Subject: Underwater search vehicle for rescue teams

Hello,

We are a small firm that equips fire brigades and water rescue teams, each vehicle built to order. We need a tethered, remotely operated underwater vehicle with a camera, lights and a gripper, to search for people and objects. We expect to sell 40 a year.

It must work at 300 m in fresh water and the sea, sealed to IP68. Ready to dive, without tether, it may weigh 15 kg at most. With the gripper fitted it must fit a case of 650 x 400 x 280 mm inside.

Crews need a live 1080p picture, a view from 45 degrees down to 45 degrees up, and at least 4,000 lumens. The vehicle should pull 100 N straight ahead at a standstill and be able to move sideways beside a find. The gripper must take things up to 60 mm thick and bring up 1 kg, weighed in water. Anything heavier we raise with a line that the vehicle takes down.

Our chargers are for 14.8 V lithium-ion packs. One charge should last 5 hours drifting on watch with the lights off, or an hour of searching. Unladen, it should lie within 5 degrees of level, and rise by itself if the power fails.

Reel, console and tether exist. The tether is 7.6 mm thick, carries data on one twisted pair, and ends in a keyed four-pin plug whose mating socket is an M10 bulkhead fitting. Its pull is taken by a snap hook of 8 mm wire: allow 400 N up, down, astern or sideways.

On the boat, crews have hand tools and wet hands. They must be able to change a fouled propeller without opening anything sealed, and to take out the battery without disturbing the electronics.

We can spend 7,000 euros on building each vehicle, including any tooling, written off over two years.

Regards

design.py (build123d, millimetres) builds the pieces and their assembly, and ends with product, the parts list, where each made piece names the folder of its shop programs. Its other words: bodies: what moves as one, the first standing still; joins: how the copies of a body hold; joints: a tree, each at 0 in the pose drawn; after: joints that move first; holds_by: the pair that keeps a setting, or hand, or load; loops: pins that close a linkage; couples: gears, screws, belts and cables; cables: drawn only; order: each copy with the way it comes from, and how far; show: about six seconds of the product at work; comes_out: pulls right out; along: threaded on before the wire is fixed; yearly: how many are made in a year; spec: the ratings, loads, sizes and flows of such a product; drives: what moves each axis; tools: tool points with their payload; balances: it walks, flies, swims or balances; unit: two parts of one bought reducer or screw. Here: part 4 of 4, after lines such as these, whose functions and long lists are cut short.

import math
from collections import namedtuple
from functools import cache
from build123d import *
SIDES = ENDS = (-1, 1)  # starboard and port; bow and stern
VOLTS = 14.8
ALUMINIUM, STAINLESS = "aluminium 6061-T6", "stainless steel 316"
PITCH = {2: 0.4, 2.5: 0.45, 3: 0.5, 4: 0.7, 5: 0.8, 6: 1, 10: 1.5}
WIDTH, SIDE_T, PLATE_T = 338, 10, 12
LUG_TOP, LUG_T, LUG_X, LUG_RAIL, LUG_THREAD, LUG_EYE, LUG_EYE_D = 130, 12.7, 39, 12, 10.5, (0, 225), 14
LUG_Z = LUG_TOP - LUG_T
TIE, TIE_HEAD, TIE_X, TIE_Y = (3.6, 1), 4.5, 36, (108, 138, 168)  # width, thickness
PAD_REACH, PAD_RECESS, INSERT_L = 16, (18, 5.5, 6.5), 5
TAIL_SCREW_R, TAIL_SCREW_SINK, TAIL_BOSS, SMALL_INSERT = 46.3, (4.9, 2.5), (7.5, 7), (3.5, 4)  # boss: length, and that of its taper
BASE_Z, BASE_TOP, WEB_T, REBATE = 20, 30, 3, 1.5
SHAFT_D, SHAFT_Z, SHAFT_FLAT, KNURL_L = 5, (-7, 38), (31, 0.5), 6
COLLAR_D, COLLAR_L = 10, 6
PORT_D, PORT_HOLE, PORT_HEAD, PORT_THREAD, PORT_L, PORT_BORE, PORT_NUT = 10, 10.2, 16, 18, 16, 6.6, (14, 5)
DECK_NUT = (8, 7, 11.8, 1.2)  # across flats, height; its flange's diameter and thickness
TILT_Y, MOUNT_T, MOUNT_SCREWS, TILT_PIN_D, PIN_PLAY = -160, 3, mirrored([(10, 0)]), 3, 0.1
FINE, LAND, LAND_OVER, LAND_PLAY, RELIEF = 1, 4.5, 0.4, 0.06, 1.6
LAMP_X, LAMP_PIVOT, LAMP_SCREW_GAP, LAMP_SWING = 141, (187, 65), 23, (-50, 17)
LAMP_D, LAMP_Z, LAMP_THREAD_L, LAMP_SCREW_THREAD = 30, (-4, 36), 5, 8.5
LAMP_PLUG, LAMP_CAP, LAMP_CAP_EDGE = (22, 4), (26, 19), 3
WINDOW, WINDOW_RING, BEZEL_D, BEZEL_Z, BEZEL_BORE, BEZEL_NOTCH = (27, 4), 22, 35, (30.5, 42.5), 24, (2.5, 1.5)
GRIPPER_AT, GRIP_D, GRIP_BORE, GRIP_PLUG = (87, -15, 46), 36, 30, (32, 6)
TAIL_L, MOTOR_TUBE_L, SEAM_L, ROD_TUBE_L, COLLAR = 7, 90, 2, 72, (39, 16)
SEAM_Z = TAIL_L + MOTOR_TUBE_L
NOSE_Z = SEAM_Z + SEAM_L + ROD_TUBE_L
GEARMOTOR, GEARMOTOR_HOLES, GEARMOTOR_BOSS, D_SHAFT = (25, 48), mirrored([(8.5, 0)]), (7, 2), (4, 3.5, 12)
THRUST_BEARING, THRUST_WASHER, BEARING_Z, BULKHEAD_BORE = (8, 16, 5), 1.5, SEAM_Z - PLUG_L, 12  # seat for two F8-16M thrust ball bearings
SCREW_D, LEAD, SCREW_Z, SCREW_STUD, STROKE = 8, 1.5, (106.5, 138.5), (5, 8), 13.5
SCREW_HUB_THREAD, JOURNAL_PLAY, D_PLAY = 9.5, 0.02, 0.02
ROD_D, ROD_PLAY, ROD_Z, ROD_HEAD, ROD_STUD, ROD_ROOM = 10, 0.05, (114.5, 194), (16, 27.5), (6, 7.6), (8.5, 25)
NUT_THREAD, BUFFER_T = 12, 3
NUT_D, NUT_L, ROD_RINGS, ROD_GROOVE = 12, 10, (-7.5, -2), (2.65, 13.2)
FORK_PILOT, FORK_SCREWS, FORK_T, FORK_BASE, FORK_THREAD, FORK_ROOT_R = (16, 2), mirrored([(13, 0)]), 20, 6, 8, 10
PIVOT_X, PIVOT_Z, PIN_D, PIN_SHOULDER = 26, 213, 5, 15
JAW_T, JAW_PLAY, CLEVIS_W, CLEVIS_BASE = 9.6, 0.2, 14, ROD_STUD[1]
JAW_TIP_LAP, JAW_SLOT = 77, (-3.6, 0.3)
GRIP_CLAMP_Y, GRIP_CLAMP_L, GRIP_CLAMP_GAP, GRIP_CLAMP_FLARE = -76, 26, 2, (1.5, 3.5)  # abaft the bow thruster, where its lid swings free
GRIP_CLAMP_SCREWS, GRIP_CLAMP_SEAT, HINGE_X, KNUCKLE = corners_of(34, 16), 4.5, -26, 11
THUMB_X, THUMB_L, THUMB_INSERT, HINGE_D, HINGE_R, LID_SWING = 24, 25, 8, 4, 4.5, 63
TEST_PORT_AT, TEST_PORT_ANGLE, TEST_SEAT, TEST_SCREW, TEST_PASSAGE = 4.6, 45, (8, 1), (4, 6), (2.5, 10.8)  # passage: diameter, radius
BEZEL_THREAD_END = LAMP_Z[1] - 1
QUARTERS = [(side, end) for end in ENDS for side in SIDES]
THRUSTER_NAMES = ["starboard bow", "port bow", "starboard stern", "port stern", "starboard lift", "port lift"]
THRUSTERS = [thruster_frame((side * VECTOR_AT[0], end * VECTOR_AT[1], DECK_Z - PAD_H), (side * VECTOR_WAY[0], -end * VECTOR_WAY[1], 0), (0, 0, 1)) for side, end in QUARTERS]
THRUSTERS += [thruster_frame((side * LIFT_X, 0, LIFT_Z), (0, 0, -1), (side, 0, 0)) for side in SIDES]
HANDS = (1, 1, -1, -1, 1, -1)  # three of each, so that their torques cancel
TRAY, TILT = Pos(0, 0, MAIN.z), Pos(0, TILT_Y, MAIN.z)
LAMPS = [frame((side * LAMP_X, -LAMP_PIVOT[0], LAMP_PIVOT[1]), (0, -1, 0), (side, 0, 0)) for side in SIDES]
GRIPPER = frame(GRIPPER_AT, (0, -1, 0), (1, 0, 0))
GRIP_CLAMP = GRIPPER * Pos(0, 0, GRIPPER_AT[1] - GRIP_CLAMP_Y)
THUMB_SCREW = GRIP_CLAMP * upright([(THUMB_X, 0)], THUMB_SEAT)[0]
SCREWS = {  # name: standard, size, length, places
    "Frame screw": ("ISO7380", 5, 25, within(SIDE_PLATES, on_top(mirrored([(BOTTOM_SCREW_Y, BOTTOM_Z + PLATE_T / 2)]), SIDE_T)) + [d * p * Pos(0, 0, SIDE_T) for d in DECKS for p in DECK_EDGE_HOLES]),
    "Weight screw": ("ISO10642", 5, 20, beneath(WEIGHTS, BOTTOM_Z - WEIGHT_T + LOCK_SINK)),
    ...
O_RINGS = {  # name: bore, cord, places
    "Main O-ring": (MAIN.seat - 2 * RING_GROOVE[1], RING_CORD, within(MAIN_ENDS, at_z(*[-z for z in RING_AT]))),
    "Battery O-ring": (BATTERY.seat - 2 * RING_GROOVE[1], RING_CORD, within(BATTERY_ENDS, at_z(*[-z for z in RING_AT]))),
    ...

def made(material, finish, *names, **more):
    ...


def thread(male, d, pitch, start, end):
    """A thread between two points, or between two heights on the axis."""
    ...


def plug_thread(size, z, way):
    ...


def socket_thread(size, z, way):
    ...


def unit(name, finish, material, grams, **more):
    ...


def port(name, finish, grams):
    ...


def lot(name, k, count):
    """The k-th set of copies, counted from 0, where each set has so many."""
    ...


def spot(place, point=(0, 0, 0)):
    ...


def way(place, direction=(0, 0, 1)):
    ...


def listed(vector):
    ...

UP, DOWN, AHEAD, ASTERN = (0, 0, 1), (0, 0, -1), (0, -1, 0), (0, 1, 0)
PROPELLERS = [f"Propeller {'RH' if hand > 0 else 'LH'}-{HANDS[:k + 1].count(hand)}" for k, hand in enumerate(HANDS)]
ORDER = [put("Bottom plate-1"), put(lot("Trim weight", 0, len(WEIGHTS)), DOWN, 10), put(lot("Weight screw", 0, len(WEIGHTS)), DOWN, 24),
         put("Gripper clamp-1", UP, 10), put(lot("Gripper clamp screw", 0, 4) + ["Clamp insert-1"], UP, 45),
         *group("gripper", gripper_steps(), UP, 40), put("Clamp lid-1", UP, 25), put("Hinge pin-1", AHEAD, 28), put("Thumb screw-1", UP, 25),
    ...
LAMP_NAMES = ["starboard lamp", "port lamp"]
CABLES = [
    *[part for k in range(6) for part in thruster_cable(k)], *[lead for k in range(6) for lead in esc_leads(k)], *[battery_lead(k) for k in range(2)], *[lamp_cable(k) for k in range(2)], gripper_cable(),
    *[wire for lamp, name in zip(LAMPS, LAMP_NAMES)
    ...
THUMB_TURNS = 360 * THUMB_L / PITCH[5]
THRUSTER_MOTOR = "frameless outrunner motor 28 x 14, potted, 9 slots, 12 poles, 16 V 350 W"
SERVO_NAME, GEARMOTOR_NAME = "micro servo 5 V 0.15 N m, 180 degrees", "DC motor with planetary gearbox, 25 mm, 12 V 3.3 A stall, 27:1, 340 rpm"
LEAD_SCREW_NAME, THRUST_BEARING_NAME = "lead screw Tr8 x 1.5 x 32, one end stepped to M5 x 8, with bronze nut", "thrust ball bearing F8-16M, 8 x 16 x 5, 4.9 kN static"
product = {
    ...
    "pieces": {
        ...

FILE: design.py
        **made(STAINLESS, "stainless steel", "Rotor shaft"),
        **made(ALUMINIUM, "#353233 anodised aluminium", "Cradle", "Tube clamp", "Battery saddle", "Battery strap", "Main tube", "Main flange", "Stern cap", "Battery tube", "Battery flange",
               "Battery bow cap", "Battery stern cap", "Rotor base", "Motor plate", "Fork", "Jaw", "Tether lug", "Lamp gland"),
        **made("stainless steel 303", "stainless steel", "Screw hub", threads=[thread(False, SCREW_STUD[0], PITCH[SCREW_STUD[0]], SCREW_Z[0], SCREW_Z[0] - SCREW_HUB_THREAD)]),
        **made(ALUMINIUM, "#6e6a6c anodised aluminium", "Dome ring"),
        **made(ALUMINIUM, "aluminium", "Reflector", "Controller bar"),
        **made("PA12", "#e2d62e paint", "Fairing A", "Fairing B"),
        **made("foam", "#d8cfa8 foam", "Float A", "Float B"),  # rigid closed-cell subsea PVC foam of 250 kg/m3, the 300 m service grade that crushes at over 50 bar
        **made("foam", "#2a2828 paint", "Waist float", "Saddle float"),  # the same rigid foam
        **made("foam", "#303030 foam", "Pack pad"),
        **made("PA12", "#1d1c1c plastic", "Duct", "Thruster base", "Nose cone", "Tail cone", "Tray", "Cable clip", "Lead guide", "Lamp saddle", "Gripper clamp", "Clamp lid"),
        **made("PA12", "#77777a plastic", "Camera mount", "Camera bracket"),
        **made("PA12", "#34448f plastic", "Propeller RH", "Propeller LH"),
        **made("acrylic", "clear", "Dome"),
        **made("FR4", "green plastic", "Power board", "Gripper board"),
        **made(ALUMINIUM, "#353233 anodised aluminium", "Lamp body", threads=[plug_thread(LAMP_PLUG, LAMP_Z[0], -1), thread(True, LAMP_D, FINE, LAMP_Z[1] - LAMP_THREAD_L, LAMP_Z[1])]),
        **made(ALUMINIUM, "#353233 anodised aluminium", "Lamp cap", threads=[socket_thread(LAMP_PLUG, LAMP_Z[0], -1)]),
        **made(ALUMINIUM, "aluminium", "Bezel", threads=[thread(False, LAMP_D, FINE, BEZEL_Z[0], BEZEL_THREAD_END)]),
        **made(ALUMINIUM, "#353233 anodised aluminium", "Tail cap", threads=[plug_thread(GRIP_PLUG, TAIL_L, 1)]),
        **made(ALUMINIUM, "#353233 anodised aluminium", "Motor tube", threads=[socket_thread(GRIP_PLUG, 0, 1), socket_thread(GRIP_PLUG, MOTOR_TUBE_L, -1)]),
        **made(ALUMINIUM, "#353233 anodised aluminium", "Rod tube", threads=[socket_thread(GRIP_PLUG, 0, 1), socket_thread(GRIP_PLUG, ROD_TUBE_L, -1)]),
        **made(ALUMINIUM, "#353233 anodised aluminium", "Gripper bulkhead", threads=[plug_thread(GRIP_PLUG, SEAM_Z, -1), plug_thread(GRIP_PLUG, SEAM_Z + SEAM_L, 1)]),
        **made(ALUMINIUM, "#353233 anodised aluminium", "Gripper nose", threads=[plug_thread(GRIP_PLUG, NOSE_Z, -1)]),
        **made(STAINLESS, "stainless steel", "Push rod", threads=[thread(True, ROD_STUD[0], FINE, ROD_Z[1] + RELIEF, ROD_Z[1] + ROD_STUD[1]), thread(False, NUT_D, FINE, ROD_Z[0], ROD_Z[0] + NUT_THREAD)]),
        **made(ALUMINIUM, "#2fb2d6 anodised aluminium", "Clevis", threads=[thread(False, ROD_STUD[0], FINE, ROD_Z[1], ROD_Z[1] + CLEVIS_BASE)]),
        "Stator": unit(THRUSTER_MOTOR, "copper", "electrical steel M270-35A", 62),
        "Magnet rotor": unit(THRUSTER_MOTOR, "steel", "stainless steel 430", 38),
        "Bush": unit("flanged polymer sleeve bearing 5 x 7 x 6, water-lubricated", "#e8e0c0 plastic", "acetal (POM)", 0.3),
        "Shaft collar": unit("shaft collar DIN 705 A5, stainless A4", "stainless steel", STAINLESS, 2.6, threads=[thread(False, 3, PITCH[3], (COLLAR_D / 2, 0, COLLAR_L / 2), (SHAFT_D / 2, 0, COLLAR_L / 2))]),
        "Collar screw": {"bought": "ISO4026 M3x3", "material": STAINLESS, "finish": "stainless steel"},
        "Deck nut": unit("flanged lock nut M5, 8 across flats, stainless A4", "stainless steel", STAINLESS, 2, threads=[thread(False, 5, PITCH[5], 0, DECK_NUT[1])]),
        "Pad insert": {"bought": f"INSERT M3x{INSERT_L}"},
        **{name: {"bought": f"INSERT M2.5x{SMALL_INSERT[1]}"} for name in ("Computer insert", "Tail insert")},
        "Clamp insert": {"bought": f"INSERT M5x{THUMB_INSERT}"},
        "Cradle liner": unit("self-adhesive EPDM tape 12 x 1.5, 136 long", "black rubber", "rubber EPDM", 3),
        "Clamp liner": unit("self-adhesive EPDM tape 12 x 1.5, 180 long", "black rubber", "rubber EPDM", 4),
        "Cable tie": unit("nylon cable tie 3.6 x 100, weatherproof, 180 N", "black plastic", "PA6", 0.4, flexible=True),
        "Tie mount": unit("screw-on nylon cable tie mount with a 3.6 tie", "black plastic", "PA6", 0.5),
        "Battery band": unit("self-adhesive EPDM tape 12 x 1.5, 284 long", "black rubber", "rubber EPDM", 6),
        "Battery pack": unit("lithium-ion battery pack 4S5P 18650, 14.8 V 15 Ah 75 A, with protection board, thermistor, fuse holder and XT90 socket", "#2a62b8 plastic", "PVC", 1080),
        "Battery plug": unit("XT90 anti-spark plug, 90 A", "#e2c02e plastic", "PA6", 8),
        "Battery fuse": unit("MAXI blade fuse 80 A 32 V", "white plastic", "PA6", 6),
        "Penetrator": port("potted cable penetrator M10", "#353233 anodised aluminium", 6),
        "Port nut": unit("penetrator nut M10 x 1.5, 14 across flats", "#353233 anodised aluminium", ALUMINIUM, 1.3, threads=[thread(False, PORT_D, PITCH[PORT_D], 0, PORT_NUT[1])]),
        "Gland seal": unit("rubber cable grommet 4.5 x 6.5 x 9.5, with a sealing collar 9 x 4.5", "black rubber", "rubber NBR", 0.4),
        "Lamp potting": unit("two-part polyurethane potting compound", "black plastic", "resin", 0.2),
        "Vent plug": port("pressure relief valve with vacuum test port M10, opens at 0.7 bar", "#b02820 anodised aluminium", 9),
        "Main switch": port("sealed rotary switch M10, 24 V 5 A", "#353233 anodised aluminium", 14),
        "Depth sensor": port("depth and temperature sensor M10, 30 bar, 3.3 V I2C", "#b02820 anodised aluminium", 8),
        "Tether connector": port("4-pin underwater bulkhead connector M10, keyed, 300 m", "stainless steel", 30),
        "Computer": unit("single-board computer 85 x 56, 5 V 3 A", "green plastic", "FR4", 50),
        "Autopilot": unit("autopilot board for the computer's 40-pin header, 65 x 56, 5 V 0.5 A, with accelerometer, gyroscope, compass, barometer and thermometer", "#2a2a2e plastic", "FR4", 38),
        "Autopilot spacer": unit("nylon spacer 2.7 x 5 x 11", "white plastic", "PA6", 0.2),
        "Network plug": unit("RJ45 plug of a slim patch lead", "#2a62b8 plastic", "PC", 3),
        "USB plug": unit("USB type A plug of the camera's lead", "black plastic", "PVC", 5),
        "Motor plug": unit("keyed 3-pole motor plug, 35 A, whose 3.5 mm contacts unlatch to pass a port", "#e2c02e plastic", "PA6", 4),
        "Tether interface": unit("two-wire Ethernet tether interface board, 5 V 0.6 A", "#2a4aa8 plastic", "FR4", 28),
        "Speed controller": unit("reversing brushless speed controller 7 to 26 V 30 A", "#2a62b8 plastic", "FR4", 16),
        "Camera": unit("USB camera module 1080p 2 MP, 5 V 0.2 A, with 110 degree M12 lens", "#202024 plastic", "FR4", 14),
        "Tilt servo": unit(SERVO_NAME, "#3448b8 plastic", "ABS", 9),
        "Tilt servo output": unit(SERVO_NAME, "brass", "brass C360", 1),
        "Tilt pin": unit(f"half-length grooved pin ISO 8745, {TILT_PIN_D} x 8, stainless A4", "stainless steel", STAINLESS, 0.5),
        "Hinge pin": unit(f"centre-grooved pin ISO 8742, {HINGE_D} x {GRIP_CLAMP_L}, stainless A4", "stainless steel", STAINLESS, 2.6),
        "Lamp window": unit("toughened glass window 27 x 4", "clear", "glass", 5),
        # The lamps are cooled by the water; on deck their drivers dim them
        "LED": unit("white LED 12 V 18 W 2500 lm on a 20 mm aluminium board", "#f0eca0 plastic", ALUMINIUM, 2),
        "LED driver": unit("dimmable LED driver module 17 mm, 10 to 18 V, 1.5 A, with thermal cut-back", "green plastic", "FR4", 2),
        "Gearmotor": unit(GEARMOTOR_NAME, "steel", "steel C45", 98, threads=[thread(False, 3, PITCH[3], (x, y, 0), (x, y, -6)) for x, y in GEARMOTOR_HOLES]),
        "Gearmotor shaft": unit(GEARMOTOR_NAME, "steel", "steel C45", 2),
        "Board spacer": unit("nylon spacer 2.2 x 4 x 2", "white plastic", "PA6", 0.1),
        "Lead screw": unit(LEAD_SCREW_NAME, "stainless steel", "stainless steel 304", 12, threads=[thread(True, SCREW_STUD[0], PITCH[SCREW_STUD[0]], SCREW_Z[0] - RELIEF, SCREW_Z[0] - SCREW_STUD[1])]),
        "Lead nut": unit(LEAD_SCREW_NAME, "bronze", "phosphor bronze", 8, threads=[thread(True, NUT_D, FINE, 0, NUT_L)]),
        "Bearing inner ring": unit(THRUST_BEARING_NAME, "steel", "bearing steel 100Cr6", 2.6),  # shaft washer, with the balls and their cage
        "Bearing outer ring": unit(THRUST_BEARING_NAME, "steel", "bearing steel 100Cr6", 1.4),  # housing washer
        "Rod bush": unit("polymer sleeve bearing 10 x 12 x 10, water-lubricated", "#e8e0c0 plastic", "acetal (POM)", 0.5),
        "Rod wiper": unit("snap-in rod wiper 10 x 14 x 3/5, 90 Shore A", "black rubber", "rubber NBR", 0.3),
        "Rod buffer": unit("rubber buffer washer 10 x 16 x 3, 90 Shore A", "black rubber", "rubber NBR", 0.5),
        "Jaw pin": unit("shoulder screw 5 x 15, M4, stainless A4, with a locking patch", "stainless steel", STAINLESS, 4, threads=[thread(True, 4, PITCH[4], -PIN_SHOULDER, -FORK_T)]),
        "Test screw": unit("sealing screw M4 x 6, blue anodised", "#3a6ac0 anodised aluminium", ALUMINIUM, 0.5, threads=[thread(True, TEST_SCREW[0], PITCH[4], 0, -TEST_SCREW[1])]),
        "Thumb screw": unit(f"wing thumb screw M5 x {THUMB_L}, stainless with a blue head and a locking patch", "#2fb2d6 anodised aluminium", STAINLESS, 7, threads=[thread(True, 5, PITCH[5], 0, -THUMB_L)]),
        **{name: {"bought": f"{standard} {'' if standard == 'TAPPING' else 'M'}{d}x{length}", "material": STAINLESS, "finish": "stainless steel"} for name, (standard, d, length, _) in SCREWS.items()},
        **{name: {"bought": f"ORING {bore}x{cord}", "material": "rubber NBR"} for name, (bore, cord, _) in O_RINGS.items()},
    },
    "bodies": {
        "frame": ["Bottom plate-1"],
        **{f"{name} rotor": [PROPELLERS[k], *lot("Propeller screw", k, 2), *[f"{piece}-{k + 1}" for piece in ("Rotor base", "Rotor shaft", "Magnet rotor", "Shaft collar", "Collar screw")]]
           for k, name in enumerate(THRUSTER_NAMES)},
        "camera": ["Camera bracket-1", "Camera-1", "Tilt servo output-1", *lot("Camera screw", 0, 4)],
        "rod": ["Push rod-1", "Lead nut-1", "Rod buffer-1", "Clevis-1", "Jaw pin-3"],
        "lead screw": ["Screw hub-1", "Lead screw-1", "Gearmotor shaft-1", *lot("Bearing inner ring", 0, 2)],
        "starboard jaw": ["Jaw-1"],
        "port jaw": ["Jaw-2"],
        **{name: [*[f"{piece}-{k + 1}" for piece in ("Lamp body", "Lamp cap", "Gland seal", "Lamp gland", "Lamp potting", "Bezel", "Reflector", "Lamp saddle", "Lamp window", "LED", "LED driver", "Window O-ring", "Lamp O-ring")],
                  *lot("Lamp screw", k, 2)] for k, name in enumerate(LAMP_NAMES)},
        "clamp lid": ["Clamp lid-1"],
        "thumb screw": ["Thumb screw-1"],
    },
    "joins": [
        *[join for k in range(6) for join in ([f"Stator-{k + 1}", f"Thruster base-{k + 1}", "glue"], [f"Magnet rotor-{k + 1}", f"Rotor base-{k + 1}", "glue"], [f"Rotor shaft-{k + 1}", f"Rotor base-{k + 1}", "press"],
                                              *[[bush, f"Thruster base-{k + 1}", "press"] for bush in lot("Bush", k, 2)])],
        *[[f"{name}-{k}", f"Lamp body-{k}", "glue"] for name in ("LED", "LED driver", "Reflector") for k in (1, 2)],  # thermal epoxy
        *[[f"Lamp potting-{k}", f"Lamp gland-{k}", "glue"] for k in (1, 2)],
        *[[name, "Controller bar-1", "glue"] for name in lot("Speed controller", 0, 6)],  # bedded in thermal silicone
        *[join for k in (1, 2) for join in ([f"Battery band-{k}", "Battery tube-1", "glue"], [f"Cradle liner-{k}", f"Cradle-{k}", "glue"], [f"Clamp liner-{k}", f"Tube clamp-{k}", "glue"])],
        *[[tie, "Tether lug-1", "tie"] for tie in lot("Cable tie", 0, len(TIE_Y))],
        *[[f"Pack pad-{k}", "Battery pack-1", "glue"] for k in (1, 2)],
        ["Rod bush-1", "Gripper nose-1", "press"], ["Tilt pin-1", "Camera mount-1", "press"], ["Hinge pin-1", "Gripper clamp-1", "press"], ["Tilt servo output-1", "Camera bracket-1", "press"],
        # Plugs are held by their sprung contacts or latches, and are pulled by hand
        ["Battery plug-1", "Battery pack-1", "press"], ["Battery fuse-1", "Battery pack-1", "press"],
        ["Network plug-1", "Computer-1", "press"], ["Network plug-2", "Tether interface-1", "press"], ["USB plug-1", "Computer-1", "press"],
        *[[f"Motor plug-{k + 1}", f"Speed controller-{k + 1}", "press"] for k in range(6)],
        # The brass inserts are knurled and melted in
        *[[insert, f"Duct-{k + 1}", "press"] for k in range(6) for insert in lot("Pad insert", k, 4) + lot("Tail insert", k, 2)], ["Clamp insert-1", "Gripper clamp-1", "press"],
        *[[insert, "Tray-1", "press"] for insert in lot("Computer insert", 0, 4)],
        # Medium thread locker on what turns or takes the motor's torque; a key undoes it
        *[[screw, f"Rotor base-{k + 1}", "glue"] for k in range(6) for screw in lot("Propeller screw", k, 2)], *[[f"Collar screw-{k + 1}", f"Shaft collar-{k + 1}", "glue"] for k in range(6)],
        *[[screw, "Gearmotor-1", "glue"] for screw in lot("Motor screw", 0, 2)], *[[screw, "Motor plate-1", "glue"] for screw in lot("Motor plate screw", 0, 2)],
        ["Lead nut-1", "Push rod-1", "glue"], ["Clevis-1", "Push rod-1", "glue"], ["Rod buffer-1", "Push rod-1", "glue"], ["Lead screw-1", "Screw hub-1", "glue"],
        *[[plug_name, tube, "glue"] for plug_name, tube in (("Tail cap-1", "Motor tube-1"), ("Gripper bulkhead-1", "Motor tube-1"), ("Gripper bulkhead-1", "Rod tube-1"), ("Gripper nose-1", "Rod tube-1"))],
    ],
    "joints": [
        *[{"name": f"{name} thruster", "type": "hinge", "on": "frame", "moves": f"{name} rotor", "at": listed(spot(t)), "axis": listed(way(t))} for name, t in zip(THRUSTER_NAMES, THRUSTERS)],
        {"name": "camera tilt", "type": "hinge", "on": "frame", "moves": "camera", "at": listed(spot(TILT)), "axis": [1, 0, 0], "range": [-90, 90]},
        {"name": "grip", "type": "slide", "on": "frame", "moves": "rod", "at": listed(spot(GRIPPER, (0, 0, NOSE_Z))), "axis": AHEAD, "range": [0, STROKE]},
        {"name": "lead screw", "type": "hinge", "on": "frame", "moves": "lead screw", "at": listed(spot(GRIPPER, (0, 0, BEARING_Z))), "axis": AHEAD},
        *[{"name": f"{name} jaw", "type": "hinge", "on": "frame", "moves": f"{name} jaw", "at": listed(spot(GRIPPER, (side * PIVOT_X, 0, PIVOT_Z))), "axis": [0, 0, side]}
          for name, side in zip(("starboard", "port"), SIDES)],
        *[{"name": f"{name} tilt", "type": "hinge", "on": "frame", "moves": name, "at": listed(spot(LAMPS[k], (WIDTH / 2 - LAMP_X - SIDE_T / 2, 0, 0))), "axis": [-1, 0, 0], "range": LAMP_SWING,
           "holds_by": [f"Lamp screw-{2 * k + 2}", f"Side plate-{k + 1}"]} for k, name in enumerate(LAMP_NAMES)],
        {"name": "thumb screw", "type": "screw", "on": "frame", "moves": "thumb screw", "at": listed(spot(THUMB_SCREW)), "axis": UP, "pitch": PITCH[5], "range": [0, THUMB_TURNS], "comes_out": True},
        {"name": "clamp lid", "type": "hinge", "on": "frame", "moves": "clamp lid", "at": listed(spot(GRIP_CLAMP, (HINGE_X, 0, 0))), "axis": AHEAD, "range": [0, LID_SWING],
         "after": {"thumb screw": THUMB_TURNS}, "holds_by": "hand"},
    ],
    "loops": [{"between": [f"{name} jaw", "rod"], "type": "slot", "at": listed(spot(GRIPPER, (0, 0, PIVOT_Z))), "axis": UP, "along": [1, 0, 0]} for name in ("starboard", "port")],
    "couples": [{"follows": "lead screw", "drive": "grip", "ratio": -360 / LEAD, "between": ["Lead screw-1", "Lead nut-1"], "unit": True}],
    "drives": [
        *[{"joint": f"{name} thruster", "by": [f"Stator-{k + 1}", f"Magnet rotor-{k + 1}"], "rated": 0.5, "peak": 0.7, "speed": 3800 * 6} for k, name in enumerate(THRUSTER_NAMES)],
        {"joint": "camera tilt", "by": ["Tilt servo-1", "Tilt servo output-1"], "rated": 0.08, "peak": 0.15, "speed": 300},
        {"joint": "grip", "by": ["Gearmotor-1", "Gearmotor shaft-1"], "rated": 350, "peak": 800, "speed": 8.4},  # the controller cuts off at 2.7 A; at 300 m the sea pushes the rod in with 240 N
    ],
    "tools": [{"on": "Jaw-2", "at": listed(spot(GRIPPER, (0, 0, PIVOT_Z + JAW_TIP_LAP))), "payload_kg": 1}],
    "balances": True,  # it swims
    "cables": CABLES,
    "order": ORDER,
    "show": [
        {"light": True, "seconds": 0.3},
        {"move": {"starboard lift thruster": 900, "port lift thruster": -900, "camera tilt": -50}, "seconds": 1.2},
        {"move": {**{f"{name} thruster": 1080 * hand * end for name, hand, (_, end) in zip(THRUSTER_NAMES, HANDS, QUARTERS)}, "camera tilt": 45, "grip": STROKE}, "seconds": 1.8},
        {"move": {"grip": 0, "camera tilt": 20}, "seconds": 1.6},
        {"move": {**{f"{name} thruster": 0 for name in THRUSTER_NAMES}, "camera tilt": 0}, "seconds": 1.3},
    ],
    # With these four weights it lies within 2.5 degrees of level in fresh water and rises when dead, 0.10 kg light; for the sea two more go on the centre line.
    # The 30 bar of 300 m act from outside and are not among these loads
    "spec": {"grams": 15000, "volts": VOLTS, "ip": 68, "run_hours": 5,
             "work": [{"drive": "grip", "by": "motor", "out": "port jaw", "travel": 27, "newtons": 9200, "rated": 800}],
             "loads": [*[{"on": "Tether lug-1", "newtons": 400, "way": pull, "at": [*LUG_EYE, LUG_Z + LUG_T / 2]} for pull in (UP, DOWN, ASTERN, (1, 0, 0))],
                       *[{"on": f"Thruster base-{k + 1}", "newtons": 50, "way": listed(way(THRUSTERS[k])), "at": listed(spot(THRUSTERS[k], (0, 0, BASE_TOP)))} for k in (0, 4)]]},  # one of each mounting
}
